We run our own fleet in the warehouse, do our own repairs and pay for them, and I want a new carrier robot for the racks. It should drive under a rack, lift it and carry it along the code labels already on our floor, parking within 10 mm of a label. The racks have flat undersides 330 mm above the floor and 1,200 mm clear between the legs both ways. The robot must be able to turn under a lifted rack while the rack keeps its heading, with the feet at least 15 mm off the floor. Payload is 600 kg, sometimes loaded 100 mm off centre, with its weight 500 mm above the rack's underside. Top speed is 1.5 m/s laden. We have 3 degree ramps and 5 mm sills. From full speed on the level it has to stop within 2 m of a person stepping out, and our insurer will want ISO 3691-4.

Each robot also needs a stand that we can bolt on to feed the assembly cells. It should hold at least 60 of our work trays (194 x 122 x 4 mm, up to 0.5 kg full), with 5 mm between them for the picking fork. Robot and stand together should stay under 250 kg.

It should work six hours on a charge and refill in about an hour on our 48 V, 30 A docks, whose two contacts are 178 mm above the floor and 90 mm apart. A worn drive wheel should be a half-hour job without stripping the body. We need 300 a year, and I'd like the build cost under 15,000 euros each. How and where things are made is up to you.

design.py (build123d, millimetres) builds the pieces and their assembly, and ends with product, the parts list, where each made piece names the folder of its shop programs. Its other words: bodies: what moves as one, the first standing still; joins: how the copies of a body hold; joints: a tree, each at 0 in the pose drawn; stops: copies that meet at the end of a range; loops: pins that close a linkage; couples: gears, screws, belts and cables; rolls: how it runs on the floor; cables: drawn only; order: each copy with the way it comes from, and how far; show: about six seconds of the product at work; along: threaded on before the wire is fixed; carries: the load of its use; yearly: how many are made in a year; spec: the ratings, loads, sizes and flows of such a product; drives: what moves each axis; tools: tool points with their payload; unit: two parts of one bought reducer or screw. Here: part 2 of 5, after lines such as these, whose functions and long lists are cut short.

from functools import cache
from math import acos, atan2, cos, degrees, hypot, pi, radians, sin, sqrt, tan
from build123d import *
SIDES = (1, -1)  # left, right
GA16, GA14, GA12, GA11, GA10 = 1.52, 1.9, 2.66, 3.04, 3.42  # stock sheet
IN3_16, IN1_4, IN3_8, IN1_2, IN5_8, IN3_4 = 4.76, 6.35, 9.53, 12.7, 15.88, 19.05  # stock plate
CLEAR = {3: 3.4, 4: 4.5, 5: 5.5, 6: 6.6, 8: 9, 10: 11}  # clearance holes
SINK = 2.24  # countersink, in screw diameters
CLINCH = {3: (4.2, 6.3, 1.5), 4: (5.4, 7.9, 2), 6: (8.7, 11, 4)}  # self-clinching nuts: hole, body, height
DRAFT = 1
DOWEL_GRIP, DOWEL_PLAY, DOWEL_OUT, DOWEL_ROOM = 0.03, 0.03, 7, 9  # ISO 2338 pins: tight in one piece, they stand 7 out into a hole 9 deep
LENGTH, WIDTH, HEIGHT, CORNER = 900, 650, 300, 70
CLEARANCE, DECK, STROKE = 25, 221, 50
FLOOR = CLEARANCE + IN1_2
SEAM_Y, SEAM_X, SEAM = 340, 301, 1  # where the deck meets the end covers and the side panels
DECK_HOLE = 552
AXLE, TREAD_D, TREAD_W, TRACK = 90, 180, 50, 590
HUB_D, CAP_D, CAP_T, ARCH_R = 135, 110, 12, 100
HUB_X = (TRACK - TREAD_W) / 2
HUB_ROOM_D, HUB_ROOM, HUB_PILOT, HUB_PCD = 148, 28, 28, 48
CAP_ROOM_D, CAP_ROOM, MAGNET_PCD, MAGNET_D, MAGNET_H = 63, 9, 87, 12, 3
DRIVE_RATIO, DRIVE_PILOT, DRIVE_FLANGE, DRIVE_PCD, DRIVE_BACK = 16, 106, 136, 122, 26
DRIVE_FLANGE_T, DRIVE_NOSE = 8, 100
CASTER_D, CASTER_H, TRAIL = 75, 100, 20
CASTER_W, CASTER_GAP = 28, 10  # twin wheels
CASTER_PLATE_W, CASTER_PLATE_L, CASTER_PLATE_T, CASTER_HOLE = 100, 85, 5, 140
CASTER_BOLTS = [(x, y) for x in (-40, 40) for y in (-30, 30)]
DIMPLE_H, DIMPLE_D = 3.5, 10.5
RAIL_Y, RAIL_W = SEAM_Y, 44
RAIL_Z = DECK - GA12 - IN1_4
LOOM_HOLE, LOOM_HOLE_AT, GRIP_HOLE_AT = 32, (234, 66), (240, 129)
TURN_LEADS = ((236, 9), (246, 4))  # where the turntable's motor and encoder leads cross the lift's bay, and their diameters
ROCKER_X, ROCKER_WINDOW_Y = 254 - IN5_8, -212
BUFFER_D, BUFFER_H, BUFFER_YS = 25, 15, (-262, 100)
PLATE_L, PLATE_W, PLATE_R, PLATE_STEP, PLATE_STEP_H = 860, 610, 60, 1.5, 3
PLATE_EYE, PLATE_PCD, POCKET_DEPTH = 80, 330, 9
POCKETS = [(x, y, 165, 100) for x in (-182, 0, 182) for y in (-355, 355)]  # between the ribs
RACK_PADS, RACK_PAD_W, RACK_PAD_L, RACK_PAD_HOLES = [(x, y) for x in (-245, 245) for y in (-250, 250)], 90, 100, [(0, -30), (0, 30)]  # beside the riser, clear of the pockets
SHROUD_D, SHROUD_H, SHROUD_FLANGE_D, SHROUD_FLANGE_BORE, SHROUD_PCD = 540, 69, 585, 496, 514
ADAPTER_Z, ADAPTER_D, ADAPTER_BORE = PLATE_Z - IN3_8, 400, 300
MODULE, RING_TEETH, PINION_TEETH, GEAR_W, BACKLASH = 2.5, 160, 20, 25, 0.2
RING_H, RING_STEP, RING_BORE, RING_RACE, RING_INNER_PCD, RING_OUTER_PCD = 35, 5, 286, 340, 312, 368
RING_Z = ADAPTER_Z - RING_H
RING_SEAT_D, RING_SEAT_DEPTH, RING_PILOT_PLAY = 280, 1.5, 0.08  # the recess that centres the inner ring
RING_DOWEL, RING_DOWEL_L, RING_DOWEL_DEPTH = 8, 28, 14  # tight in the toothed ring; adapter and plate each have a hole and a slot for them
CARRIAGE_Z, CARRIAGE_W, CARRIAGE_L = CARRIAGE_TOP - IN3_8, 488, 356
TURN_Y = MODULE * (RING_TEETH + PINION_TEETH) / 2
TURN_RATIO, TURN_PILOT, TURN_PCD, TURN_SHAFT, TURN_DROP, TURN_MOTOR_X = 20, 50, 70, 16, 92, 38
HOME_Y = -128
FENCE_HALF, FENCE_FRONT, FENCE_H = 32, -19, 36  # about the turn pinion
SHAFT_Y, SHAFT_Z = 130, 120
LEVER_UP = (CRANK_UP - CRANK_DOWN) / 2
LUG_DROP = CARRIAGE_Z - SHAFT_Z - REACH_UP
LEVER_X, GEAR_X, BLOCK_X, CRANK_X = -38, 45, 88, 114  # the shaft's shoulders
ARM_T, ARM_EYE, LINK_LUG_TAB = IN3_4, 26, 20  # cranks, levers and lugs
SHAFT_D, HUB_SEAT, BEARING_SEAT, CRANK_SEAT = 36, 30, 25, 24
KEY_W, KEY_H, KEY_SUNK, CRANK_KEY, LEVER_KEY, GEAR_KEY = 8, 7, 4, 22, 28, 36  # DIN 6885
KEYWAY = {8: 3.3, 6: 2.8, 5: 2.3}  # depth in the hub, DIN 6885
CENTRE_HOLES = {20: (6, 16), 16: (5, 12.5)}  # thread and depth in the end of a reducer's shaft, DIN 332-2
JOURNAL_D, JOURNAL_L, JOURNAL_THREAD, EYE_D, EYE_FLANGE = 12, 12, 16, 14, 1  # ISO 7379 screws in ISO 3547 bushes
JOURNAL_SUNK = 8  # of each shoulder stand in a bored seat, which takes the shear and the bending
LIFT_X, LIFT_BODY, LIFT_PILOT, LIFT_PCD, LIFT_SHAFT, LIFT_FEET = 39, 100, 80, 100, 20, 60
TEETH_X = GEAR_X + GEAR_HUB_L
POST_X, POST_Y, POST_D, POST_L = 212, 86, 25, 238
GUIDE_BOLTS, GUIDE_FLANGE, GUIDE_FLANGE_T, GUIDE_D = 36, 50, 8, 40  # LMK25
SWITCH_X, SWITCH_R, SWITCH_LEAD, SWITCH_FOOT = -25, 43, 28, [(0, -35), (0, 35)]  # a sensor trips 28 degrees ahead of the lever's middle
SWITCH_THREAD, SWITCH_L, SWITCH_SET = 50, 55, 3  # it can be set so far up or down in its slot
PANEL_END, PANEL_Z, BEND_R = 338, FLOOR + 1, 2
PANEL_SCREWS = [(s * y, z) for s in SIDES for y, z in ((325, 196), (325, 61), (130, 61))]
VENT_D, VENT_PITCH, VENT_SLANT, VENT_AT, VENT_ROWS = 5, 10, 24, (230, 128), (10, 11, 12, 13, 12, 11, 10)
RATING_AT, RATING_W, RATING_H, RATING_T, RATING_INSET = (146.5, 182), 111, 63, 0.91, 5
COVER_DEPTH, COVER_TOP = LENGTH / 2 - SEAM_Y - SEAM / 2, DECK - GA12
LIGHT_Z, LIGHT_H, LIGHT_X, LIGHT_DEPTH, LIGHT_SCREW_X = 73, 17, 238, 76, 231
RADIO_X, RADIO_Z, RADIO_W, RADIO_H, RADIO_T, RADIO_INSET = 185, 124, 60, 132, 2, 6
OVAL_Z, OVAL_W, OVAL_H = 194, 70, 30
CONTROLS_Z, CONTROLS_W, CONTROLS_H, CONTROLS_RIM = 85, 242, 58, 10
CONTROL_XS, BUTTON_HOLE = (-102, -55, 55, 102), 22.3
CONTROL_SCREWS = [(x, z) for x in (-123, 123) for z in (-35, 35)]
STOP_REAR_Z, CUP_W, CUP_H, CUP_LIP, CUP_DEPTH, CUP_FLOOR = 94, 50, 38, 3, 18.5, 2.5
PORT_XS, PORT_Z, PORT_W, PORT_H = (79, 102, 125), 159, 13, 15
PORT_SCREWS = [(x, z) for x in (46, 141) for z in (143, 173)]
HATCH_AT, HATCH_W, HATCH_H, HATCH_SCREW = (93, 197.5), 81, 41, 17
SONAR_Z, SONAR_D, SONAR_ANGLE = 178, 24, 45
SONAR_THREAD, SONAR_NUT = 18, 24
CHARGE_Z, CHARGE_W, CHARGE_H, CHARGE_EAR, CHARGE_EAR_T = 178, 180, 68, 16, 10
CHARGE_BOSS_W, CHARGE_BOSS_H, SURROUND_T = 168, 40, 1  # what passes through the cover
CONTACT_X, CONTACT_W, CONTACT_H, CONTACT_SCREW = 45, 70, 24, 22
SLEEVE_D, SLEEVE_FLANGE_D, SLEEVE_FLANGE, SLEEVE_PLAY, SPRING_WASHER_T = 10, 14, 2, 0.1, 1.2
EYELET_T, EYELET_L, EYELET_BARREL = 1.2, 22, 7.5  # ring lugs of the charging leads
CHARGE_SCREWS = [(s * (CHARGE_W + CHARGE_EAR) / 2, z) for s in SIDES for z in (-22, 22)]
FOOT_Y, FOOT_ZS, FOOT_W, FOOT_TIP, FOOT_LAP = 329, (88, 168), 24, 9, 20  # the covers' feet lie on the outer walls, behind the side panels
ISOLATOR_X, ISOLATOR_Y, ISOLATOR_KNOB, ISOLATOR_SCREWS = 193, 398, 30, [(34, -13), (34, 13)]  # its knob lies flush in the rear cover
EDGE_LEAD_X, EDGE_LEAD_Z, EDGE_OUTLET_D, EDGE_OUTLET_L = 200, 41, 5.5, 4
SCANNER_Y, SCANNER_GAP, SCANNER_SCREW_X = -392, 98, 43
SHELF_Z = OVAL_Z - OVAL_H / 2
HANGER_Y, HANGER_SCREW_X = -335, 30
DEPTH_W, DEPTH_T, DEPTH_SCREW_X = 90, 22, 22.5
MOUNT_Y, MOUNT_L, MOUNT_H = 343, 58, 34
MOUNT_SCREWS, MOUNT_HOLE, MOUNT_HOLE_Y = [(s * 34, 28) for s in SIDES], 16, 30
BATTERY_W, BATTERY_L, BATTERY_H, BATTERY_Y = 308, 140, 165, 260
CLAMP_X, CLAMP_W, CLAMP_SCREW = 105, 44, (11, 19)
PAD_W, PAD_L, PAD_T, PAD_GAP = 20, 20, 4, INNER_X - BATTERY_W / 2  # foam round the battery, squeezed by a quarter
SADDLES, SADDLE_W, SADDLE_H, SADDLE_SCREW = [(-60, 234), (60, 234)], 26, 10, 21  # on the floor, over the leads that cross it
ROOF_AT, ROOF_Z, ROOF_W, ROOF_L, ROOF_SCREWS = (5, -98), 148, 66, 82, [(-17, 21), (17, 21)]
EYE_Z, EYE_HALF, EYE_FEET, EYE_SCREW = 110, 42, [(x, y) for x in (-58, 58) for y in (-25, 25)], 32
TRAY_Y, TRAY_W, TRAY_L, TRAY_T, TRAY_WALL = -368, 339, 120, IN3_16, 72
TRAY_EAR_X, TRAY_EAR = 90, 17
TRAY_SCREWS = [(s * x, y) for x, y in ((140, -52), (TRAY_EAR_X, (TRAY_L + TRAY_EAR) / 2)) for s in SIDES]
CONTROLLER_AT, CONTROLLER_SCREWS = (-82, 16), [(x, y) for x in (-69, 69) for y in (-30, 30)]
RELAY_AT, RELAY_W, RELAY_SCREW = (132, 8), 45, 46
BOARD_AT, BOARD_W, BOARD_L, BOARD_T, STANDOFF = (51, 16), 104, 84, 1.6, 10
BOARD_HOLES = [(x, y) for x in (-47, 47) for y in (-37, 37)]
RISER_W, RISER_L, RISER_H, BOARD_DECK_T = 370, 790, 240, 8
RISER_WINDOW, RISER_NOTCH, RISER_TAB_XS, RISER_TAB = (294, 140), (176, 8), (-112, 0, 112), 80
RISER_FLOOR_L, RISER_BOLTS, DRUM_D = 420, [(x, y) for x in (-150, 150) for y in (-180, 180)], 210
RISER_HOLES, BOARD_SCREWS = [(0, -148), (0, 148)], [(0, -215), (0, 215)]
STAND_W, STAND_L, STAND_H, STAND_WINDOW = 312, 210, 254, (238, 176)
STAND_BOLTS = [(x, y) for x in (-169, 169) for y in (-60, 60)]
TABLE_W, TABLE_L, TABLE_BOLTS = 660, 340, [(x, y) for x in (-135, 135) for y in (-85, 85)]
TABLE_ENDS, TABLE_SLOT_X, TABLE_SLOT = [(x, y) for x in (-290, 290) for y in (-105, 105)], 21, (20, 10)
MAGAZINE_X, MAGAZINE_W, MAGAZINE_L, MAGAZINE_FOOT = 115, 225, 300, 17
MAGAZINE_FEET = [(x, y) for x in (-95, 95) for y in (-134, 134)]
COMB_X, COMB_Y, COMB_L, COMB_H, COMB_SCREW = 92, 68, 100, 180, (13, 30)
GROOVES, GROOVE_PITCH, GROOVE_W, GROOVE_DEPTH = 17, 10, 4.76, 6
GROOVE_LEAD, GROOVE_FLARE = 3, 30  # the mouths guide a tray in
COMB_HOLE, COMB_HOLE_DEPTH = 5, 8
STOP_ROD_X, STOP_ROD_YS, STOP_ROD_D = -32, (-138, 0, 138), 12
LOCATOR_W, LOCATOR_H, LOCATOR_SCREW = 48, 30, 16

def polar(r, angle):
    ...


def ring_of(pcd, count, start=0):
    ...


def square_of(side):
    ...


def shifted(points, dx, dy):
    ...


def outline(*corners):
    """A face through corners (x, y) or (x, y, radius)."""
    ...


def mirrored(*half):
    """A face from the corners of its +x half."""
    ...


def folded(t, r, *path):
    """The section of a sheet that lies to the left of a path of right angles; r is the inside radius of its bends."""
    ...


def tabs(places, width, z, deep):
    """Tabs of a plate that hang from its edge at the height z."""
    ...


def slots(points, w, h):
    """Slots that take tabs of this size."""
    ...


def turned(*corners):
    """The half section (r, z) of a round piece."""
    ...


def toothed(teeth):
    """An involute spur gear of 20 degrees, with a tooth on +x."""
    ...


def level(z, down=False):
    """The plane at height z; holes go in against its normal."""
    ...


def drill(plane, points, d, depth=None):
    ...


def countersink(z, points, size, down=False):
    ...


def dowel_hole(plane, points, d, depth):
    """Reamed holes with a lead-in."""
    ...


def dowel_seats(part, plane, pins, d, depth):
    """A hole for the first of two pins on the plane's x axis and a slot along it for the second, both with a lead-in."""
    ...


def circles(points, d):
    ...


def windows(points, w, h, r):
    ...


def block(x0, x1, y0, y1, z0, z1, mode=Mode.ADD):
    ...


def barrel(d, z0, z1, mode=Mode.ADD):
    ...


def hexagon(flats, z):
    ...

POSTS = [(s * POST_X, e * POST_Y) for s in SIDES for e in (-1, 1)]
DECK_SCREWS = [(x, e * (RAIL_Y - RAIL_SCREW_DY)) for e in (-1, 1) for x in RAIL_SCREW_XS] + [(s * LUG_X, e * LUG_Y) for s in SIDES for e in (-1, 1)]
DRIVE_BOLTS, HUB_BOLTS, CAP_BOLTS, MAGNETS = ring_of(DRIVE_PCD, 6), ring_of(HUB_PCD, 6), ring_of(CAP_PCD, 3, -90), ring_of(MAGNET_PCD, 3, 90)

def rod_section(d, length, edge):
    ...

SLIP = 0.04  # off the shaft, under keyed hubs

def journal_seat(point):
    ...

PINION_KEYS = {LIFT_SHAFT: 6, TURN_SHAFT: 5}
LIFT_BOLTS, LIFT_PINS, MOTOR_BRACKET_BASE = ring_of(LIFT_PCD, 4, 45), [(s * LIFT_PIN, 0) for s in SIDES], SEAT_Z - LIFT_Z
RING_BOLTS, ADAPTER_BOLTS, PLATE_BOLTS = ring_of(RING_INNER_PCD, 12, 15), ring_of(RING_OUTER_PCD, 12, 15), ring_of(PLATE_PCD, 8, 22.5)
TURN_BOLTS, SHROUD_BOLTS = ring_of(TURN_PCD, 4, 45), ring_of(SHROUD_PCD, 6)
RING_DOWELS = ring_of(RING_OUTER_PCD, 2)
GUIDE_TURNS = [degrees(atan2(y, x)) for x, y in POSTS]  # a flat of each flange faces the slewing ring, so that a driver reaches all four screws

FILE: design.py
GUIDE_SCREWS = [p for post, turn in zip(POSTS, GUIDE_TURNS) for p in shifted(ring_of(GUIDE_BOLTS * sqrt(2), 4, turn + 45), *post)]
RACK_EYE_SCREWS = [(s * EYE_SCREW, 0) for s in SIDES]
RACK_PAD_SCREWS = [p for pad in RACK_PADS for p in shifted(RACK_PAD_HOLES, *pad)]


def make_lifted_frame(faced=True):
    with BuildPart() as part:
        with BuildSketch():
            side = [(CARRIAGE_W / 2 - 102, CARRIAGE_L / 2, 20), (CARRIAGE_W / 2 - 12, POST_Y + 32, 12), (CARRIAGE_W / 2, POST_Y, 12)]
            add(mirrored((42, TURN_Y + 37, 14), (58, CARRIAGE_L / 2, 20), *side, *[(x, -y, r) for x, y, r in side[::-1]]))
            circles(square_of(120), 90)
            circles(POSTS, POST_D + 2)
            circles([(0, TURN_Y)], TURN_PILOT)
            circles([(0, HOME_Y)], 12.5)
            slots([(s * (CRANK_X + ARM_T / 2), e * SHAFT_Y) for s in SIDES for e in SIDES], ARM_T, LINK_LUG_TAB)
        extrude(amount=IN3_8)
        drill(level(IN3_8), GUIDE_SCREWS, CLEAR[5])
        drill(level(IN3_8), RACK_EYE_SCREWS, 4)
        if faced:
            with BuildSketch(level(IN3_8)):
                Circle(RING_RACE / 2)
                Circle(RING_SEAT_D / 2, mode=Mode.SUBTRACT)
            extrude(amount=-RING_SEAT_DEPTH, mode=Mode.SUBTRACT)
            drill(level(IN3_8), RING_BOLTS, 8)
            countersink(IN3_8, shifted(TURN_BOLTS, 0, TURN_Y), 5)
    return part.part


def make_nut_plate():  # under a linear bushing's flange, which floats on its screws until they are tightened on the post
    with BuildPart() as part:
        with BuildSketch():
            RectangleRounded(GUIDE_FLANGE + 2, GUIDE_FLANGE + 2, 8)
            Circle(GUIDE_D / 2 + 0.3, mode=Mode.SUBTRACT)
        extrude(amount=IN3_16)
        drill(level(IN3_16), square_of(GUIDE_BOLTS), 5)
    return part.part


def make_pinion_fence():  # shuts the turn pinion and its mesh in, under the top plate
    with BuildPart() as part:
        extrude(folded(GA11, 3, (-FENCE_HALF, FENCE_FRONT), (-FENCE_HALF, FENCE_HALF - 1), (FENCE_HALF, FENCE_HALF - 1), (FENCE_HALF, FENCE_FRONT)), amount=FENCE_H, dir=(0, 0, 1))
    return part.part


def make_link_lug():
    with BuildPart() as part:
        with BuildSketch():
            add(mirrored((16, LUG_DROP), (16, -15, 12)))
            tabs([0], LINK_LUG_TAB, LUG_DROP + IN3_8 - 2, IN3_8)
        extrude(amount=ARM_T)
        journal_seat((0, 0))
    return part.part


SWITCHES = [polar(SWITCH_R, 90 + s * (LEVER_UP - SWITCH_LEAD)) for s in SIDES]


def make_switch_bracket():  # the rear lever's edge trips a sensor between each end of the stroke and its hard stop
    top = SHAFT_Z - FLOOR + SWITCHES[0][1] + SWITCH_SET + 14
    with BuildPart() as part:
        extrude(Plane.XZ * folded(GA11, 3, (SWITCH_X, top), (SWITCH_X, 0), (12, 0)), amount=55, both=True)
        with BuildSketch(Plane.YZ.offset(SWITCH_X)):
            with Locations((0, top)):
                SlotCenterToCenter(2 * (top + FLOOR - SHAFT_Z), SHAFT_D + 4, rotation=90)
            with Locations(*shifted(SWITCHES, 0, SHAFT_Z - FLOOR)):
                SlotCenterToCenter(2 * SWITCH_SET, 12.5, rotation=90)
        extrude(amount=GA11, mode=Mode.SUBTRACT)
        drill(level(GA11), SWITCH_FOOT, CLEAR[5], GA11)
    return part.part


# Turntable


def make_adapter():  # its inner tab trips the home sensor
    with BuildPart() as part:
        with BuildSketch():
            Circle(ADAPTER_D / 2)
            Circle(ADAPTER_BORE / 2, mode=Mode.SUBTRACT)
            add(mirrored((12, HOME_Y + 10, 4), (12, -ADAPTER_BORE / 2 - 5)))
        extrude(amount=IN3_8)
        countersink(IN3_8, ADAPTER_BOLTS, 8)
        drill(level(IN3_8), PLATE_BOLTS, 8)
        dowel_seats(part, level(0, down=True), RING_DOWELS, RING_DOWEL, IN3_8)
    return part.part


def make_top_plate():
    with BuildPart() as part:
        with BuildSketch():
            RectangleRounded(PLATE_W, PLATE_L, PLATE_R)
        extrude(amount=IN3_4 - PLATE_STEP_H)
        with BuildSketch():
            RectangleRounded(PLATE_W - 2 * PLATE_STEP, PLATE_L - 2 * PLATE_STEP, PLATE_R - PLATE_STEP)
        extrude(amount=IN3_4)
        with BuildSketch():
            for x, y, w, l in POCKETS:
                with Locations((x, y)):
                    RectangleRounded(w, l, 12)
        extrude(amount=POCKET_DEPTH, mode=Mode.SUBTRACT)
        drill(level(IN3_4), [(0, 0)], PLATE_EYE)
        countersink(IN3_4, PLATE_BOLTS, 8)
        drill(level(IN3_4), RISER_BOLTS, 8)
        drill(level(IN3_4), RACK_PAD_SCREWS, 6)
        drill(level(0, down=True), SHROUD_BOLTS, 4, 12)
        dowel_seats(part, level(0, down=True), RING_DOWELS, RING_DOWEL, DOWEL_ROOM)
    return part.part


def make_rack_pad():  # holds the rack higher, so that its feet clear the foot of a ramp
    with BuildPart() as part:
        with BuildSketch():
            RectangleRounded(RACK_PAD_W, RACK_PAD_L, 8)
        extrude(amount=IN5_8)
        countersink(IN5_8, RACK_PAD_HOLES, 6)
    return part.part


def rolled_shell(d, height):
    """A rolled strip; its butt seam, on +x, is welded."""
    with BuildPart() as part:
        with BuildSketch():
            Circle(d / 2)
            Circle(d / 2 - GA16, mode=Mode.SUBTRACT)
            Rectangle(d, 0.4, align=(Align.MIN, Align.CENTER), mode=Mode.SUBTRACT)
        extrude(amount=height)
    return part.part


def make_shroud():
    return rolled_shell(SHROUD_D, SHROUD_H)


def make_shroud_flange():
    with BuildPart() as part:
        with BuildSketch():
            Circle(SHROUD_FLANGE_D / 2)
            Circle(SHROUD_FLANGE_BORE / 2, mode=Mode.SUBTRACT)
            circles(SHROUD_BOLTS, CLEAR[4])
        extrude(amount=GA14)
    return part.part


# Deck and side panels


def make_deck():
    with BuildPart() as part:
        with BuildSketch():
            Rectangle(2 * SEAM_X, 2 * SEAM_Y - SEAM)
            Circle(DECK_HOLE / 2, mode=Mode.SUBTRACT)
        extrude(amount=GA12)
        countersink(GA12, DECK_SCREWS, 3)
    return part.part


def vent_rows(s):
    """The first and last hole, and the count, of each row of one vent."""
    along, across = polar(VENT_PITCH, VENT_SLANT), polar(VENT_PITCH * sin(pi / 3), VENT_SLANT + 90)
    spot = lambda i, j: (s * (VENT_AT[0] + i * along[0] + j * across[0]), VENT_AT[1] + i * along[1] + j * across[1])
    return [(spot((1 - n) / 2, j), spot((n - 1) / 2, j), n) for j, n in enumerate(VENT_ROWS, -(len(VENT_ROWS) // 2))]


VENTS = [(a[0] + (b[0] - a[0]) * k / (n - 1), a[1] + (b[1] - a[1]) * k / (n - 1)) for s in SIDES for a, b, n in vent_rows(s) for k in range(n)]
RATING_HOLES = [(x * (RATING_W / 2 - RATING_INSET), y * (RATING_H / 2 - RATING_INSET)) for x in SIDES for y in SIDES]
RIVET_HOLE, PANEL_LIP = 2.1, WIDTH / 2 - SEAM_X - SEAM


def side_panel(rivets):
    """x along the robot, y up, z inward from the outer face."""
    with BuildPart() as part:
        extrude(Plane.YZ * folded(GA16, BEND_R, (PANEL_Z, 0), (DECK, 0), (DECK, PANEL_LIP)), amount=PANEL_END, both=True)
        with BuildSketch():
            with Locations((0, AXLE)):
                Circle(ARCH_R)
            with Locations(*VENTS):
                Circle(VENT_D / 2)
        extrude(amount=GA16, mode=Mode.SUBTRACT)
        for z, mode in ((GA16, Mode.ADD), (0, Mode.SUBTRACT)):
            with Locations(*[(x, y, z + DIMPLE_H / 2) for x, y in PANEL_SCREWS]):
                Cone(DIMPLE_D / 2 + DIMPLE_H, DIMPLE_D / 2, DIMPLE_H, mode=mode)
        drill(level(GA16 + DIMPLE_H), PANEL_SCREWS, CLEAR[5], GA16)
        if rivets:
            drill(level(GA16), rivets, RIVET_HOLE, GA16)
    return part.part


def make_left_panel():
    return side_panel(shifted(RATING_HOLES, *RATING_AT))


def make_right_panel():
    return side_panel([])


def make_rating_plate():
    with BuildPart() as part:
        with BuildSketch():
            RectangleRounded(RATING_W, RATING_H, 3)
            circles(RATING_HOLES, RIVET_HOLE)
        extrude(amount=RATING_T)
    return part.part


# End covers and their fittings

RADIO_HOLES = [(x * (RADIO_W / 2 - RADIO_INSET), y * (RADIO_H / 2 - RADIO_INSET)) for x in SIDES for y in SIDES]
RADIO_SCREWS = [p for s in SIDES for p in shifted(RADIO_HOLES, s * RADIO_X, RADIO_Z)]
HATCH_HOLES = [(s * HATCH_SCREW, 0) for s in SIDES]
FACE_NUTS = RADIO_SCREWS + shifted(HATCH_HOLES, *HATCH_AT)
LIGHT_SCREWS = [(s * LIGHT_SCREW_X, LIGHT_Z) for s in SIDES]
MOUNT_DEPTH = LENGTH / 2 - MOUNT_Y


def corner_plane(s, z, angle):
    """On the skin of a cover's corner, so many degrees round from the end face."""
    out = Vector(s * sin(radians(angle)), -cos(radians(angle)), 0)
    return Plane(Vector(s * (WIDTH / 2 - CORNER), CORNER, z) + out * CORNER, x_dir=(0, 0, 1), z_dir=out)


def cover_band():
    """The rolled skin of an end cover, with the slots of its lights and a hole for the safety edge's outlet."""
    section = folded(GA16, CORNER - GA16, (-WIDTH / 2, COVER_DEPTH), (-WIDTH / 2, 0), (WIDTH / 2, 0), (WIDTH / 2, COVER_DEPTH))
    extrude(Pos(0, 0, CLEARANCE) * section, amount=COVER_TOP - CLEARANCE, dir=(0, 0, 1))
    for x0, x1 in ((LIGHT_X, WIDTH), (-WIDTH, -LIGHT_X)):
        block(x0, x1, -1, LIGHT_DEPTH, LIGHT_Z - LIGHT_H / 2, LIGHT_Z + LIGHT_H / 2, Mode.SUBTRACT)
    drill(Plane.XZ, [(EDGE_LEAD_X, EDGE_LEAD_Z)], EDGE_OUTLET_D + 0.5, GA16)
    drill(Plane.XZ, LIGHT_SCREWS, CLEAR[3], GA16)


def make_front_cover():
    with BuildPart() as part:
        cover_band()
        with BuildSketch(Plane.XZ):
            with Locations((0, OVAL_Z)):
                SlotOverall(OVAL_W, OVAL_H)
            with Locations((0, CONTROLS_Z)):
                RectangleRounded(CONTROLS_W, CONTROLS_H, 8)
            with Locations(*[(s * RADIO_X, RADIO_Z) for s in SIDES]):
                RectangleRounded(RADIO_W - 16, RADIO_H - 26, 4)
            with Locations(*[(x, PORT_Z) for x in PORT_XS]):
                RectangleRounded(PORT_W, PORT_H, 1)
            with Locations(HATCH_AT):
                RectangleRounded(20, 20, 3)  # way to the controller's recovery socket
        extrude(amount=-GA16, mode=Mode.SUBTRACT)
        drill(Plane.XZ, shifted(CONTROL_SCREWS, 0, CONTROLS_Z) + PORT_SCREWS, CLEAR[3], GA16)
        drill(Plane.XZ, FACE_NUTS, CLINCH[3][0], GA16)
    return part.part


def make_rear_cover():
    with BuildPart() as part:
        cover_band()
        with BuildSketch(Plane.XZ):
            with Locations((0, STOP_REAR_Z)):
                SlotOverall(CUP_W + 0.6, CUP_H + 0.6)
            with Locations((0, CHARGE_Z)):
                RectangleRounded(CHARGE_BOSS_W + 0.6, CHARGE_BOSS_H + 0.6, 8)
        extrude(amount=-GA16, mode=Mode.SUBTRACT)
        drill(Plane.XZ, shifted(CHARGE_SCREWS, 0, CHARGE_Z), CLEAR[4], GA16)
        drill(Plane.XZ, [(-ISOLATOR_X, STOP_REAR_Z)], ISOLATOR_KNOB + 3, GA16)
        for s in SIDES:
            drill(corner_plane(s, SONAR_Z, SONAR_ANGLE), [(0, 0)], SONAR_THREAD + 0.5, 10)
    return part.part


def front_top(s):
    """The plate on one side of the scanner."""
    with BuildPart() as part:
        with BuildSketch():
            add(outline(*[(s * x, *rest) for x, *rest in ((SCANNER_GAP / 2, COVER_DEPTH, 3), (SCANNER_GAP / 2, 0), (WIDTH / 2, 0, CORNER), (WIDTH / 2, COVER_DEPTH))]))
        extrude(amount=GA12)
    return part.part


def make_left_top():
    return front_top(1)


def make_right_top():
    return front_top(-1)


def make_rear_top():
    with BuildPart() as part:
        with BuildSketch():
            add(mirrored((WIDTH / 2, 0, CORNER), (WIDTH / 2, COVER_DEPTH)))
            circles([(x, MOUNT_DEPTH - y) for x, y in MOUNT_SCREWS], CLEAR[3])
            circles([(0, MOUNT_DEPTH - MOUNT_HOLE_Y)], MOUNT_HOLE)
        extrude(amount=GA12)
    return part.part


def make_cover_foot():  # origin on its screw, +y into the cover
    with BuildPart() as part:
        with BuildSketch():
            add(mirrored((FOOT_W / 2, -FOOT_TIP, 6), (FOOT_W / 2, SEAM_Y - FOOT_Y + FOOT_LAP)))
        extrude(amount=-GA10)
        countersink(0, [(0, 0)], 4)
    return part.part


def make_control_panel():
    with BuildPart() as part:
        with BuildSketch():
            RectangleRounded(CONTROLS_W + 2 * CONTROLS_RIM, CONTROLS_H + 2 * CONTROLS_RIM + 3, 4)
            SlotOverall(CUP_W + 0.6, CUP_H + 0.6, mode=Mode.SUBTRACT)
            circles([(x, 0) for x in CONTROL_XS], BUTTON_HOLE)
        extrude(amount=GA11)
        drill(level(GA11), CONTROL_SCREWS, 3)
    return part.part


def make_stop_cup():  # sinks the stop button into the cover
    with BuildPart() as part:
        with BuildSketch():
            SlotOverall(CUP_W + 2 * CUP_LIP, CUP_H + 2 * CUP_LIP)
        extrude(amount=1.5)
        with BuildSketch():
            SlotOverall(CUP_W, CUP_H)
        extrude(amount=-CUP_DEPTH - CUP_FLOOR, taper=DRAFT)
        with BuildSketch(level(1.5)):
            SlotOverall(CUP_W - 4, CUP_H - 4)
        extrude(amount=-CUP_DEPTH - 1.5, taper=DRAFT, mode=Mode.SUBTRACT)
        drill(level(0), [(0, 0)], BUTTON_HOLE + 0.2)
    return part.part


def make_hatch():
    with BuildPart() as part:
        with BuildSketch():
            RectangleRounded(HATCH_W, HATCH_H, 2)
            circles(HATCH_HOLES, CLEAR[3])
        extrude(amount=GA16)
    return part.part


def make_radio_window():
    with BuildPart() as part:
        with BuildSketch():
            RectangleRounded(RADIO_W, RADIO_H, 5)
            circles(RADIO_HOLES, CLEAR[3])
        extrude(amount=RADIO_T)
    return part.part


LENS_ALONG, LENS_BACK, LENS_T = WIDTH / 2 - CORNER - LIGHT_X, LIGHT_DEPTH - CORNER, 2.5


def corner_strip(outer, t, along, back):
    """A strip round a corner, about the corner's centre: +y is the end face, +x the side."""
    return folded(t, outer - t, (outer, -back), (outer, outer), (-along, outer))


LENS_HALF, LENS_SCREW, LENS_TURN = LIGHT_H / 2 + 4, LIGHT_SCREW_X - (WIDTH / 2 - CORNER), Rot(0, 0, 45)
LENS_FACE = Plane(Location(LENS_TURN) * Location(Plane.XZ.offset(GA16 + LENS_T - CORNER)))


def make_light_lens(drilled=True):  # the corner's diagonal, along which the mould opens, is +y
    seat = CORNER - GA16
    with BuildPart() as part:
        extrude(LENS_TURN * corner_strip(CORNER, GA16 + 1, LENS_ALONG + 5, LENS_BACK + 5), amount=LIGHT_H / 2 - 0.3, both=True)
        left, right = -(seat + LENS_ALONG - 0.5) * sqrt(0.5), (seat + LENS_BACK - 0.5) * sqrt(0.5)
        block(left, right, 0, 2 * CORNER, -LIGHT_H, LIGHT_H, Mode.INTERSECT)
        extrude(LENS_TURN * corner_strip(seat, LENS_T, LENS_ALONG + 13, LENS_BACK + 6), amount=LENS_HALF, both=True)
        extrude(Plane.YZ * outline(*[(y, k * (LENS_HALF + (y - seat) * tan(radians(DRAFT)))) for k in SIDES for y in (0, CORNER + 1)[::k]]), amount=2 * CORNER, both=True, mode=Mode.INTERSECT)
        if drilled:
            drill(LENS_FACE, [(LENS_SCREW, 0)], CLEAR[3], LENS_T)
    return part.part


CONTACT_HOLES = [(s * CONTACT_SCREW, 0) for s in SIDES]
CONTACT_SCREWS = [p for s in SIDES for p in shifted(CONTACT_HOLES, s * CONTACT_X, 0)]
CHARGE_T = CHARGE_EAR_T + GA16 + SURROUND_T
CONTACT_Z = CHARGE_T + 1 - IN3_16
TERMINALS = [(s * (CONTACT_X - CONTACT_SCREW), 0) for s in SIDES]
CONTACT_FIXINGS = [p for p in CONTACT_SCREWS if p not in TERMINALS]


def make_charging_block():
    with BuildPart() as part:
        with BuildSketch():
            RectangleRounded(CHARGE_W + 2 * CHARGE_EAR, CHARGE_H, 5)
        extrude(amount=CHARGE_EAR_T)
        with BuildSketch():
            RectangleRounded(CHARGE_BOSS_W, CHARGE_BOSS_H, 8)
        extrude(amount=CHARGE_T)
        with BuildSketch(level(CONTACT_Z)):
            with Locations(*[(s * CONTACT_X, 0) for s in SIDES]):
                RectangleRounded(CONTACT_W + 0.4, CONTACT_H + 0.4, 5.2)
        extrude(amount=IN3_16, mode=Mode.SUBTRACT)
        drill(level(CHARGE_T), CONTACT_FIXINGS, CLEAR[5])
        drill(level(CHARGE_T), TERMINALS, SLEEVE_D + 0.2)
        drill(level(CHARGE_T), CHARGE_SCREWS, 4)
    return part.part


def make_charging_surround():  # keeps a dock's brushes off the steel cover
    with BuildPart() as part:
        with BuildSketch():
            RectangleRounded(CHARGE_W, CHARGE_H, 5)
            windows([(0, 0)], CHARGE_BOSS_W + 0.6, CHARGE_BOSS_H + 0.6, 8)
        extrude(amount=SURROUND_T)
    return part.part


def make_charging_contact():
    with BuildPart() as part:
        with BuildSketch():
            RectangleRounded(CONTACT_W, CONTACT_H, 5)
        extrude(amount=IN3_16)
        countersink(IN3_16, CONTACT_HOLES, 5)
    return part.part


SLEEVE_L = SLEEVE_FLANGE + SLEEVE_PLAY + CONTACT_Z
SLEEVE = [(CLEAR[5] / 2, 0), (SLEEVE_FLANGE_D / 2, 0), (SLEEVE_FLANGE_D / 2, SLEEVE_FLANGE), (SLEEVE_D / 2, SLEEVE_FLANGE), (SLEEVE_D / 2, SLEEVE_L - 0.3), (SLEEVE_D / 2 - 0.3, SLEEVE_L), (CLEAR[5] / 2, SLEEVE_L)]


def make_contact_sleeve():  # carries current and clamp from contact to lug; it is longer than the block is thick
    with BuildPart() as part:
        revolve(turned(*SLEEVE), Axis.Z)
    return part.part


MOUNT_EYE_Z, MOUNT_WALL, MOUNT_CABLE, MOUNT_ACCESS = MOUNT_H - OVAL_H / 2, 3, 14, 6
MOUNT_BACK = Plane((0, MOUNT_L - MOUNT_EYE_Z * tan(radians(DRAFT)), MOUNT_EYE_Z), x_dir=(-1, 0, 0), z_dir=(0, *polar(1, DRAFT)))
MOUNT_FRONT = Plane(MOUNT_BACK.offset(-MOUNT_L).origin, x_dir=(1, 0, 0), z_dir=-MOUNT_BACK.z_dir)
NECK_SCREWS = [(s * DEPTH_SCREW_X, 0) for s in SIDES]


def make_sensor_mount(drilled=True):  # the black block on the rear deck, which carries the camera on its back
    with BuildPart() as part:
        with BuildSketch():
            with Locations((0, MOUNT_L / 2)):
                RectangleRounded(DEPTH_W, MOUNT_L, 4)
        extrude(amount=MOUNT_H, taper=DRAFT)
        with BuildSketch():
            with Locations((0, MOUNT_L / 2)):
                RectangleRounded(DEPTH_W - 2 * MOUNT_WALL, MOUNT_L - 2 * MOUNT_WALL, 2)
        extrude(amount=MOUNT_H - MOUNT_WALL, taper=DRAFT, mode=Mode.SUBTRACT)
        with Locations(*[(x, y, (MOUNT_H - MOUNT_WALL) / 2) for x, y in MOUNT_SCREWS]):
            Cone(2.9, 3.2, MOUNT_H - MOUNT_WALL)
        if drilled:
            drill(level(0, down=True), [(x, -y) for x, y in MOUNT_SCREWS], 2.4, 10)
            drill(MOUNT_BACK, [(0, 0)], MOUNT_CABLE, MOUNT_WALL + 1)
            drill(MOUNT_BACK, NECK_SCREWS, CLEAR[3], MOUNT_WALL + 1)
            drill(MOUNT_FRONT, NECK_SCREWS, MOUNT_ACCESS, MOUNT_WALL + 2)  # for the driver
    return part.part


# Brackets and tray

DEPTH_Y = -LENGTH / 2 + GA16 + 0.5 + DEPTH_T


def make_scanner_bracket():  # hangs from the front rail
    web = -RAIL_Y - 14
    with BuildPart() as part:
        extrude(Plane.YZ * folded(GA11, 3, (-RAIL_Y + 20, RAIL_Z), (web, RAIL_Z), (web, SHELF_Z), (DEPTH_Y - DEPTH_T + 5, SHELF_Z)), amount=48, both=True)
        drill(level(RAIL_Z), [(s * HANGER_SCREW_X, HANGER_Y) for s in SIDES], CLINCH[4][0], GA11)
        drill(level(SHELF_Z), [(s * SCANNER_SCREW_X, SCANNER_Y) for s in SIDES], 3, GA11)
        drill(level(SHELF_Z), [(s * DEPTH_SCREW_X, DEPTH_Y - DEPTH_T / 2) for s in SIDES], CLEAR[3], GA11)
        drill(level(SHELF_Z), [(0, SCANNER_Y)], 24, GA11)
    return part.part

def make_camera_bracket():
    leg, top = EYE_HALF - GA11, EYE_Z - FLOOR - GA11
    with BuildPart() as part:
        extrude(Plane.XZ * folded(GA11, 3, (-70, 0), (-leg, 0), (-leg, top), (leg, top), (leg, 0), (70, 0)), amount=40, both=True)
        drill(level(GA11), EYE_FEET, CLEAR[5], GA11)
        drill(level(top + GA11), [(0, 0)], 46.4, GA11)
        drill(level(top + GA11), [(0, s * EYE_SCREW) for s in SIDES], CLINCH[4][0], GA11)
    return part.part


def make_battery_clamp():  # pushed up to the battery in its slots
    tab = BATTERY_H + PAD_GAP
    with BuildPart() as part:
        extrude(Plane.YZ * folded(GA11, 3, (-PAD_L - 5, tab), (0, tab), (0, 0), (30, 0)), amount=CLAMP_W / 2, both=True)
        with BuildSketch():
            with Locations(*[(s * CLAMP_SCREW[0], CLAMP_SCREW[1]) for s in SIDES]):
                SlotCenterToCenter(3, CLEAR[6], rotation=90)
        extrude(amount=GA11, mode=Mode.SUBTRACT)
    return part.part


def make_cable_roof():  # carries the sensors' leads over the front lift shaft
    under_side = ROOF_Z - FLOOR - GA11
    with BuildPart() as part:
        extrude(Plane.YZ * folded(GA11, 3, (-ROOF_L, under_side), (0, under_side), (0, 0), (30, 0)), amount=ROOF_W / 2, both=True)
        drill(level(GA11), ROOF_SCREWS, CLEAR[5], GA11)
    return part.part


UNIT_SCREWS = shifted(CONTROLLER_SCREWS, *CONTROLLER_AT) + [(RELAY_AT[0], RELAY_AT[1] + s * RELAY_SCREW) for s in SIDES]


def make_electrical_tray():  # its walls keep off what the front casters throw up
    with BuildPart() as part:
        extrude(Plane.XZ * folded(TRAY_T, 5, (-TRAY_W / 2, TRAY_WALL), (-TRAY_W / 2, 0), (TRAY_W / 2, 0), (TRAY_W / 2, TRAY_WALL)), amount=TRAY_L / 2, both=True)
        with BuildSketch():
            with Locations(*[(s * TRAY_EAR_X, TRAY_L / 2) for s in SIDES]):
                RectangleRounded(24, 2 * TRAY_EAR, 6)
        extrude(amount=TRAY_T)
        drill(level(TRAY_T), TRAY_SCREWS, CLEAR[5], TRAY_T)
        drill(level(TRAY_T), UNIT_SCREWS, 4, TRAY_T)
        drill(level(TRAY_T), shifted(BOARD_HOLES, *BOARD_AT), 4.2, TRAY_T)
    return part.part


def make_io_board():
    with BuildPart() as part:
        with BuildSketch():
            Rectangle(BOARD_W, BOARD_L)
            circles(BOARD_HOLES, 3.2)
        extrude(amount=BOARD_T)
    return part.part


# Tooling: riser, stand, table and magazines

RISER_TOP_Z, RISER_IN_W, RISER_IN_L = RISER_H - BOARD_DECK_T - GA11, RISER_W - 2 * GA11, RISER_L - 2 * GA11


def make_riser_end():
    with BuildPart() as part:
        with BuildSketch():
            add(mirrored((RISER_NOTCH[0] / 2 - 6, RISER_NOTCH[1]), (RISER_NOTCH[0] / 2, 0), (RISER_W / 2, 0), (RISER_W / 2, RISER_H)))
            windows([(0, RISER_H / 2)], *RISER_WINDOW, 4)
            with Locations(*[(x, RISER_TOP_Z + 1.6) for x in RISER_TAB_XS]):
                Rectangle(RISER_TAB + 0.4, 3.2, mode=Mode.SUBTRACT)
        extrude(amount=GA11)
    return part.part


def make_riser_side():
    with BuildPart() as part:
        with BuildSketch():
            Rectangle(RISER_IN_L, RISER_H, align=(Align.CENTER, Align.MIN))
            windows([(s * 190, RISER_H / 2) for s in SIDES], 320, RISER_WINDOW[1], 4)
        extrude(amount=GA11)
    return part.part


def make_riser_top():
    with BuildPart() as part:
        with BuildSketch():
            Rectangle(RISER_IN_W, RISER_IN_L)
            with Locations(*[(x, 0) for x in RISER_TAB_XS]):
                Rectangle(RISER_TAB, RISER_L - 1)
            circles(RISER_BOLTS, 16)  # for the driver
            circles(STAND_BOLTS + BOARD_SCREWS, CLINCH[6][0])
        extrude(amount=GA11)
    return part.part


def make_riser_floor():
    with BuildPart() as part:
        with BuildSketch():
            Rectangle(RISER_IN_W, RISER_FLOOR_L)
            circles(RISER_BOLTS + RISER_HOLES, CLEAR[8])
            circles([(0, 0)], PLATE_EYE)
            for s in SIDES:
                with Locations((s * 135, 0)):
                    SlotOverall(150, 40, rotation=90, mode=Mode.SUBTRACT)
        extrude(amount=GA11)
    return part.part


def make_riser_drum():
    return rolled_shell(DRUM_D, RISER_TOP_Z - GA11)


def make_riser_board():
    with BuildPart() as part:
        with BuildSketch():
            RectangleRounded(RISER_IN_W - 1, RISER_IN_L - 1, 3)
            circles(STAND_BOLTS, CLEAR[6])
        extrude(amount=BOARD_DECK_T)
        countersink(BOARD_DECK_T, BOARD_SCREWS, 6)
    return part.part


def make_stand_foot():
    with BuildPart() as part:
        with BuildSketch():
            Rectangle(STAND_W, STAND_L)
            RectangleRounded(76, STAND_L + 70, 4)
            with Locations(*[(0, y) for _, y in STAND_BOLTS[:2]]):
                RectangleRounded(STAND_W + 48, 36, 4)
            windows([(0, 0)], STAND_W - 60, STAND_L - 60, 10)
            circles(STAND_BOLTS, CLEAR[6])
        extrude(amount=IN1_4)
    return part.part


def make_stand_back():
    with BuildPart() as part:
        with BuildSketch():
            Rectangle(STAND_W, STAND_H, align=(Align.CENTER, Align.MIN))
            windows([(0, STAND_H / 2 + 2)], *STAND_WINDOW, 4)
        extrude(amount=GA11)
    return part.part


def make_stand_end():
    with BuildPart() as part:
        add(make_stand_back())
        drill(level(GA11), [(0, 17)], 8)
    return part.part


def make_stand_side():
    with BuildPart() as part:
        with BuildSketch():
            Rectangle(STAND_L - 2 * GA11, STAND_H, align=(Align.CENTER, Align.MIN))
            windows([(0, STAND_H / 2 + 2)], STAND_L - STAND_W + STAND_WINDOW[0], STAND_WINDOW[1], 4)
        extrude(amount=GA11)
    return part.part


def make_stand_head():
    with BuildPart() as part:
        with BuildSketch():
            Rectangle(STAND_W, STAND_L)
            windows([(0, 0)], STAND_W - 70, STAND_L - 70, 10)
        extrude(amount=IN1_4)
        drill(level(IN1_4), TABLE_BOLTS, 6)
    return part.part


FOOT_BOLTS = [p for s in SIDES for p in shifted(MAGAZINE_FEET, s * MAGAZINE_X, 0)]
LOCATORS = [(s * MAGAZINE_X, e * (MAGAZINE_L + IN1_2 + 0.4) / 2) for s in SIDES for e in (-1, 1)]
LOCATOR_BOLTS = [(x + s * LOCATOR_SCREW, y) for x, y in LOCATORS for s in SIDES]
COMB_BOLTS = [(s * (COMB_X + COMB_SCREW[0]), e * COMB_Y + k * COMB_SCREW[1]) for s in SIDES for e in (-1, 1) for k in SIDES]
STOP_RODS = [(STOP_ROD_X, y) for y in STOP_ROD_YS]


def make_table():
    with BuildPart() as part:
        with BuildSketch():
            RectangleRounded(TABLE_W, TABLE_L, 5)
            with Locations(*[(x + s * TABLE_SLOT_X, y) for x, y in TABLE_ENDS for s in SIDES]):
                SlotOverall(*TABLE_SLOT, mode=Mode.SUBTRACT)
        extrude(amount=IN1_2)
        with Locations(*[(x, y, IN1_2) for x, y in TABLE_ENDS]):
            CounterSinkHole(3, SINK * 3, counter_sink_angle=90)
        countersink(IN1_2, TABLE_BOLTS, 6)
        countersink(0, FOOT_BOLTS, 6, down=True)
        drill(level(IN1_2), LOCATOR_BOLTS, 5)
    return part.part


def make_magazine_base():
    with BuildPart() as part:
        with BuildSketch():
            RectangleRounded(MAGAZINE_W, MAGAZINE_L, 3)
        extrude(amount=IN1_2)
        drill(level(IN1_2), MAGAZINE_FEET, 6)
        drill(level(IN1_2), STOP_RODS, STOP_ROD_D + 0.2)
        countersink(0, COMB_BOLTS, 5, down=True)
    return part.part


MAGAZINE_FOOT_SECTION = [(CLEAR[6] / 2, 0), (11.5, 0), (12, 0.5), (12, MAGAZINE_FOOT - 0.5), (11.5, MAGAZINE_FOOT), (CLEAR[6] / 2, MAGAZINE_FOOT)]


def make_magazine_foot():
    with BuildPart() as part:
        revolve(turned(*MAGAZINE_FOOT_SECTION), Axis.Z)
    return part.part


def make_comb():  # x along its grooves, y up, the teeth toward +z
    mouth = GROOVE_W / 2 + GROOVE_LEAD * tan(radians(GROOVE_FLARE))
    groove = mirrored(*[(x, k * y) for k in (-1, 1) for x, y in ((COMB_L / 2, mouth), (COMB_L / 2 - GROOVE_LEAD, GROOVE_W / 2))[::k]])
    with BuildPart() as part:
        block(-COMB_L / 2, COMB_L / 2, 0, COMB_H, -IN3_4, 0)
        with BuildSketch():
            with Locations(*[(0, GROOVE_PITCH * (k + 1)) for k in range(GROOVES)]):
                add(groove)
        extrude(amount=-GROOVE_DEPTH, mode=Mode.SUBTRACT)
        drill(Plane.XZ, [(s * COMB_SCREW[1], -COMB_SCREW[0]) for s in SIDES], 5, 19)
        drill(level(-IN3_4, down=True), [(0, -COMB_H / 2)], COMB_HOLE, COMB_HOLE_DEPTH)
    return part.part


STOP_ROD = rod_section(STOP_ROD_D, MAGAZINE_FOOT + IN1_2 + COMB_H, 1)


def make_stop_rod():  # stands on the table, and is lifted out to load the trays
    with BuildPart() as part:
        revolve(turned(*STOP_ROD), Axis.Z)
    return part.part


def make_locator():
    with BuildPart() as part:
        with BuildSketch():
            add(mirrored((LOCATOR_W / 2, 0), (LOCATOR_W / 2, 10, 2), (8, 10, 2), (8, LOCATOR_H, 3)))
        extrude(amount=IN1_2)
        drill(Plane.XZ, [(s * LOCATOR_SCREW, IN1_2 / 2) for s in SIDES], CLEAR[5], 10)
    return part.part


def make_work_tray():  # what the magazines carry
    with BuildPart() as part:
        with BuildSketch():
            RectangleRounded(2 * (COMB_X + GROOVE_DEPTH) - 2, 122, 4)
        extrude(amount=4)
    return part.part


# Standard parts


def shank(d, length):
    return [(0, -length), (d / 2 - 0.1 * d, -length), (d / 2, 0.1 * d - length)]


@cache
def make_cap_screw(d, length):  # ISO 4762
    head, key = {3: (5.5, 2.5), 4: (7, 3), 5: (8.5, 4), 6: (10, 5), 8: (13, 6), 10: (16, 8)}[d]
    with BuildPart() as part:
        revolve(turned(*shank(d, length), (d / 2, 0), (head / 2, 0), (head / 2, 0.9 * d), (head / 2 - 0.1 * d, d), (0, d)), Axis.Z)
        extrude(hexagon(key, d), amount=-0.55 * d, mode=Mode.SUBTRACT)
    return part.part


@cache
def make_button_screw(d, length):  # ISO 7380
    head, key, high = *{3: (5.7, 2), 4: (7.6, 2.5), 5: (9.5, 3), 6: (10.5, 4), 8: (14, 5)}[d], 0.55 * d
    with BuildPart() as part:
        revolve(turned(*shank(d, length), (d / 2, 0), (head / 2, 0), (head / 2, 0.15 * high), (0.4 * head, 0.7 * high, 0.35 * head), (0.21 * head, high), (0, high)), Axis.Z)
        extrude(hexagon(key, high), amount=-0.6 * high, mode=Mode.SUBTRACT)
    return part.part


@cache
def make_sunk_screw(d, length):  # ISO 10642
    with BuildPart() as part:
        revolve(turned(*shank(d, length), (d / 2, (1 - SINK) * d / 2), (SINK * d / 2, 0), (0, 0)), Axis.Z)
        extrude(hexagon({3: 2, 4: 2.5, 5: 3, 6: 4, 8: 5, 10: 6}[d], 0), amount=-0.44 * d, mode=Mode.SUBTRACT)
    return part.part


def make_set_screw():  # ISO 4026 M6x8
    with BuildPart() as part:
        revolve(turned(*shank(6, 8), (3, 0), (0, 0)), Axis.Z)
        extrude(hexagon(3, 0), amount=-3.1, mode=Mode.SUBTRACT)
    return part.part


def make_shoulder_screw():  # ISO 7379, 12 x 20, M10
    shoulder = JOURNAL_SUNK + JOURNAL_L
    with BuildPart() as part:
        revolve(turned(*shank(10, JOURNAL_THREAD), (5, 0), (JOURNAL_D / 2 - 0.015, 0), (JOURNAL_D / 2 - 0.015, shoulder), (9, shoulder), (9, shoulder + 9), (0, shoulder + 9)), Axis.Z)
        extrude(hexagon(6, shoulder + 9), amount=-5, mode=Mode.SUBTRACT)
    return part.part


@cache
def make_dowel(d, length):  # ISO 2338
    with BuildPart() as part:
        revolve(turned(*rod_section(d, length, 0.1 * d)), Axis.Z)
    return part.part


@cache
def make_tapping_screw(length):  # 2.9, pan head
    with BuildPart() as part:
        revolve(turned((0, -length), (0.3, -length), (1.45, 2.3 - length), (1.45, 0), (2.75, 0), (2.75, 1.4), (1.8, 2.4), (0, 2.4)), Axis.Z)
        block(-1.4, 1.4, -0.3, 0.3, 1.1, 2.4, Mode.SUBTRACT)
        block(-0.3, 0.3, -1.4, 1.4, 1.1, 2.4, Mode.SUBTRACT)
    return part.part


def make_rivet():
    grip = GA16 + RATING_T
    with BuildPart() as part:
        revolve(turned((0, 1.2), (1.2, 0.9), (1.75, 0), (1, 0), (1, -grip), (1.75, -grip), (1.2, -grip - 0.9), (0, -grip - 1.2)), Axis.Z)
    return part.part


@cache
def make_nut(d, flats, high):
    with BuildPart() as part:
        extrude(hexagon(flats, 0), amount=high)
        drill(level(high), [(0, 0)], d)
    return part.part


@cache
def make_ring(bore, d, high):  # washers, standoffs and bearing rings
    with BuildPart() as part:
        barrel(d, 0, high)
        drill(level(high), [(0, 0)], bore)
    return part.part


@cache
def make_bush(bore, d, length, flange_d, flange):  # flanged; z = 0 is the face that seats
    with BuildPart() as part:
        revolve(turned((bore / 2, -length), (d / 2 - 0.4, -length), (d / 2, 0.4 - length), (d / 2, 0), (flange_d / 2, 0), (flange_d / 2, flange), (bore / 2, flange)), Axis.Z)
    return part.part


@cache
def make_clinch_nut(d):  # z = 0 lies on the sheet
    hole, body, high = CLINCH[d]
    with BuildPart() as part:
        revolve(turned((d / 2, -0.9), (hole / 2, -0.9), (hole / 2, 0), (body / 2, 0), (body / 2, high), (d / 2, high)), Axis.Z)
    return part.part


@cache
def make_key(length, square_end=False):
    with BuildPart() as part:
        with BuildSketch():
            SlotOverall(length, KEY_W)
            if square_end:
                Rectangle(length / 2, KEY_W, align=(Align.MIN, Align.CENTER))
        extrude(amount=KEY_H)
    return part.part


def make_magnet():
    with BuildPart() as part:
        revolve(turned(*rod_section(MAGNET_D, MAGNET_H, 0.2)), Axis.Z)
    return part.part


def make_grommet(hole, t):  # pushed down into a wall from z = t to 0
    bore, groove, lip = hole / 2 - 2.5, hole / 2 + 0.01, hole / 2 + 2
    with BuildPart() as part:
        revolve(turned((bore, -2), (groove - 0.5, -2), (groove + 0.8, 0), (groove, 0), (groove, t), (lip, t), (lip, t + 1.5, 1), (bore, t + 1.5)), Axis.Z)
    return part.part


def make_cable_grip():  # a split grommet that grips the turntable's two leads
    with BuildPart() as part:
        add(make_grommet(LOOM_HOLE, IN1_4))
        barrel(LOOM_HOLE - 4, -2, IN1_4 + 1.5)
        for y, d in TURN_LEADS:
            drill(level(IN1_4 + 1.5), [(y - GRIP_HOLE_AT[0], 0)], d)
    return part.part


def make_cable_saddle():  # its screw is at -y
    with BuildPart() as part:
        block(-7, 7, -SADDLE_W / 2 - 2, SADDLE_W / 2 + 2, 0, SADDLE_H + 2)
        block(-7, 7, -SADDLE_SCREW - 6, 0, 0, 3.5)
        block(-7, 7, -SADDLE_W / 2, SADDLE_W / 2, 0, SADDLE_H, Mode.SUBTRACT)
        drill(level(3.5), [(0, -SADDLE_SCREW)], CLEAR[5])
    return part.part


def make_loom_clamp():  # as shut
    with BuildPart() as part:
        block(-7, 7, -25, 25, 0, 9.5)
        block(-7, 7, -23, 23, 1, 8, Mode.SUBTRACT)
    return part.part


def make_battery_pad():
    with BuildPart() as part:
        block(-PAD_W / 2, PAD_W / 2, -PAD_L / 2, PAD_L / 2, 0, PAD_T)
    return part.part


def make_cable_lug():  # its barrel points to -y
    with BuildPart() as part:
        with BuildSketch():
            Circle(5)
            Rectangle(6, 12, align=(Align.CENTER, Align.MAX))
            Circle(5.3 / 2, mode=Mode.SUBTRACT)
        extrude(amount=-EYELET_T)
        with Locations(Location((0, 6 - EYELET_L, -EYELET_BARREL / 2 + 0.4), (90, 0, 0))):
            Cylinder(EYELET_BARREL / 2, 12)
    return part.part


def make_buffer():
    with BuildPart() as part:
        revolve(turned(*shank(6, 9), (3, 0), (BUFFER_D / 2, 0), (BUFFER_D / 2, BUFFER_H, 1.5), (0, BUFFER_H)), Axis.Z)
    return part.part


def make_linear_bushing():  # plain, of graphite-plugged bronze, in the sizes of LMK25; it bears the links' side thrust
    with BuildPart() as part:
        barrel(GUIDE_D, 0, 59)
        with BuildSketch():
            RectangleRounded(GUIDE_FLANGE, GUIDE_FLANGE, 7)
        extrude(amount=GUIDE_FLANGE_T)
        drill(level(59), [(0, 0)], POST_D + 0.04)
        drill(level(59), square_of(GUIDE_BOLTS), CLEAR[5])
    return part.part


# Bought drives; a motor's flange is at z = 0 and its body below


@cache
def make_motor(servo):
    side, corners, length, _, _, shaft = servo
    with BuildPart() as part:
        with BuildSketch():
            Rectangle(side, side)
            Circle(corners / 2, mode=Mode.INTERSECT)
        extrude(amount=-length)
        block(-9, 9, side / 2 - 1, side / 2 + 10, -32, -10)  # power and brake socket
        revolve(turned((0, 0), (shaft / 2 + 0.05, 0), (shaft / 2 + 0.05, -12), (0.27 * side, -12), (0.27 * side, 12 - length), (shaft / 2 + 0.05, 12 - length), (shaft / 2 + 0.05, -length), (0, -length)), Axis.Z, mode=Mode.SUBTRACT)
    return part.part


@cache
def make_rotor(servo, reach):
    side, _, length, brake, _, shaft = servo
    with BuildPart() as part:
        barrel(shaft, -length - brake - 4, reach)
        barrel(0.54 * side - 1, 12.1 - length, -12.1)
    return part.part


@cache
def make_brake(servo):
    side, corners, length, brake, _, shaft = servo
    with BuildPart() as part:
        with BuildSketch(level(-length)):
            Rectangle(side - 1, side - 1)
            Circle(corners / 2 - 1, mode=Mode.INTERSECT)
            Circle(shaft / 2 + 0.1, mode=Mode.SUBTRACT)
        extrude(amount=-brake)
    return part.part


@cache
def make_encoder(servo):
    side, _, length, brake, deep, shaft = servo
    face = -length - brake
    with BuildPart() as part:
        revolve(turned((0, face - 5), (shaft / 2 + 0.5, face - 5), (shaft / 2 + 0.5, face), (0.45 * side, face), (0.45 * side, face - deep, 3), (0, face - deep)), Axis.Z)
        block(-8, 8, 0.4 * side, side / 2 + 10, face - deep + 3, face - 1)  # signal socket
    return part.part


FLANGE_FACE = HUB_X + HUB_ROOM - ROCKER_X - IN5_8


def make_wheel_reducer():  # z = 0 lies on the rocker
    with BuildPart() as part:
        revolve(turned((10, -DRIVE_BACK), (DRIVE_PILOT / 2 - 1, -DRIVE_BACK), (DRIVE_PILOT / 2 - 0.02, 1 - DRIVE_BACK), (DRIVE_PILOT / 2 - 0.02, 0), (DRIVE_FLANGE / 2, 0), (DRIVE_FLANGE / 2, DRIVE_FLANGE_T), (DRIVE_NOSE / 2, DRIVE_FLANGE_T),
                       (DRIVE_NOSE / 2, FLANGE_FACE - 4, 2), (33.05, FLANGE_FACE - 4), (33.05, 30), (40.05, 30), (40.05, -10), (10, -10)), Axis.Z)
        drill(level(DRIVE_FLANGE_T), DRIVE_BOLTS, CLEAR[6], DRIVE_FLANGE_T)
    return part.part


def make_wheel_flange():  # the reducer's planet carrier
    with BuildPart() as part:
        revolve(turned((0, 10), (10, 10), (10, -9.9), (40, -9.9), (40, 29.9), (33, 29.9), (33, FLANGE_FACE), (HUB_PILOT / 2 - 0.02, FLANGE_FACE), (HUB_PILOT / 2 - 0.02, FLANGE_FACE + 4), (HUB_PILOT / 2 - 1, FLANGE_FACE + 5), (0, FLANGE_FACE + 5)), Axis.Z)
        drill(level(FLANGE_FACE), HUB_BOLTS, 8, 14)
    return part.part


def make_lift_reducer():  # z = 0 lies on the bracket
    with BuildPart() as part:
        barrel(90, -LIFT_BODY, 0)
        barrel(LIFT_PILOT - 0.04, 0, 3)
        for z0, side in ((-14, 90), (-LIFT_BODY, 82)):
            with BuildSketch(level(z0)):
                RectangleRounded(side, side, 9)
            extrude(amount=14)
        revolve(turned((0, 3), (12.55, 3), (12.55, -20), (32.05, -20), (32.05, -70), (10, -70), (10, -LIFT_BODY), (0, -LIFT_BODY)), Axis.Z, mode=Mode.SUBTRACT)
        drill(level(0), LIFT_BOLTS, 6, 14)
    return part.part


def output_shaft(d, shoulder):
    """The keyed end of a reducer's shaft, with its tapped centre hole."""
    key = PINION_KEYS[d]
    barrel(d - SLIP, shoulder, shoulder + GEAR_W - 1)
    block(0, d / 2 + KEYWAY[key] - 0.3, -key / 2, key / 2, shoulder + 2, shoulder + GEAR_W - 3)
    drill(level(shoulder + GEAR_W - 1), [(0, 0)], *CENTRE_HOLES[d])


def make_lift_output():
    with BuildPart() as part:
        revolve(turned((0, -60), (10, -60), (10, -69.9), (32, -69.9), (32, -20.1), (12.5, -20.1), (12.5, TEETH_X - LIFT_X), (0, TEETH_X - LIFT_X)), Axis.Z)
        output_shaft(LIFT_SHAFT, TEETH_X - LIFT_X)
    return part.part


TURN_SHOULDER = RING_Z + RING_STEP - CARRIAGE_Z
TURN_BOTTOM, TURN_SADDLE = TURN_DROP + 30, (-18, 8)
TURN_TAP = shifted([TURN_SADDLE], 0, -SADDLE_SCREW)


def make_turn_reducer():  # right-angle; z = 0 lies under the lifted frame, the motor on -x
    with BuildPart() as part:
        barrel(60, -TURN_DROP, 0)
        barrel(TURN_PILOT - 0.04, 0, 3)
        with BuildSketch():
            RectangleRounded(60, 60, 5)
        extrude(amount=-10)
        block(-TURN_MOTOR_X, 30, -30, 30, -TURN_BOTTOM, -TURN_DROP + 30)
        revolve(turned((0, 3), (10.05, 3), (10.05, -15), (22.05, -15), (22.05, -45), (10.05, -45), (10.05, -TURN_DROP - 10.1), (0, -TURN_DROP - 10.1)), Axis.Z, mode=Mode.SUBTRACT)
        drill(Plane.YZ, [(0, -TURN_DROP)], 15, TURN_MOTOR_X)
        drill(level(-TURN_BOTTOM, down=True), [(x, -y) for x, y in TURN_TAP], 5, 10)
        drill(level(0), TURN_BOLTS, 5, 10)
    return part.part


def make_turn_output():
    with BuildPart() as part:
        barrel(20, -TURN_DROP - 10, TURN_SHOULDER)
        barrel(44, -44.9, -15.1)
        output_shaft(TURN_SHAFT, TURN_SHOULDER)
    return part.part


def make_inner_ring():
    high = RING_H - RING_STEP
    with BuildPart() as part:
        pilot = (RING_RACE - RING_PILOT_PLAY) / 2
        revolve(turned((RING_BORE / 2, 0), (pilot - 0.4, 0), (pilot, 0.4), (pilot, RING_STEP), (RING_RACE / 2, RING_STEP), (RING_RACE / 2, 12), (RING_RACE / 2 + 5, 17), (RING_RACE / 2, 22), (RING_RACE / 2, high), (RING_BORE / 2, high)), Axis.Z)
        with Locations(*[(x, y, high) for x, y in RING_BOLTS]):
            CounterBoreHole(CLEAR[8] / 2, 7.25, 8.5)
    return part.part


def make_toothed_ring():
    with BuildPart() as part:
        extrude(Pos(0, 0, RING_STEP) * toothed(RING_TEETH), amount=RING_H - RING_STEP, dir=(0, 0, 1))
        race = RING_RACE / 2 + 0.05
        revolve(turned((0, 0), (race, 0), (race, 12), (race + 5, 17), (race, 22), (race, RING_H), (0, RING_H)), Axis.Z, mode=Mode.SUBTRACT)
        drill(level(RING_H), ADAPTER_BOLTS, 8, 20)
        dowel_hole(level(RING_H), RING_DOWELS, RING_DOWEL - DOWEL_GRIP, RING_DOWEL_DEPTH)
    return part.part


# Bought caster; z = 0 is the top of its plate

CASTER_AXLE = CASTER_D / 2 - CASTER_H


def make_caster_plate():
    with BuildPart() as part:
        with BuildSketch():
            RectangleRounded(CASTER_PLATE_W, CASTER_PLATE_L, 8)
            circles(CASTER_BOLTS, CLEAR[8])
        extrude(amount=-CASTER_PLATE_T)
        revolve(turned((0, -CASTER_PLATE_T), (32, -CASTER_PLATE_T), (32, -13.5), (10, -13.5), (10, -18), (16, -18), (16, -22), (0, -22)), Axis.Z)
    return part.part


def make_caster_fork():  # a stem between the two wheels
    with BuildPart() as part:
        extrude(Plane.YZ * outline((-28, -14), (28, -14), (TRAIL + 16, CASTER_AXLE + 8, 8), (TRAIL + 16, CASTER_AXLE - 16, 12), (TRAIL - 16, CASTER_AXLE - 16, 12)), amount=CASTER_GAP / 2 - 0.5, both=True)
        barrel(64, -23.5, -13.55)
        barrel(20.1, -18, -13, Mode.SUBTRACT)
        barrel(32.1, -22.1, -17.95, Mode.SUBTRACT)
        drill(Plane.YZ.offset(CASTER_GAP), [(TRAIL, CASTER_AXLE)], 15.06, 2 * CASTER_GAP)
    return part.part
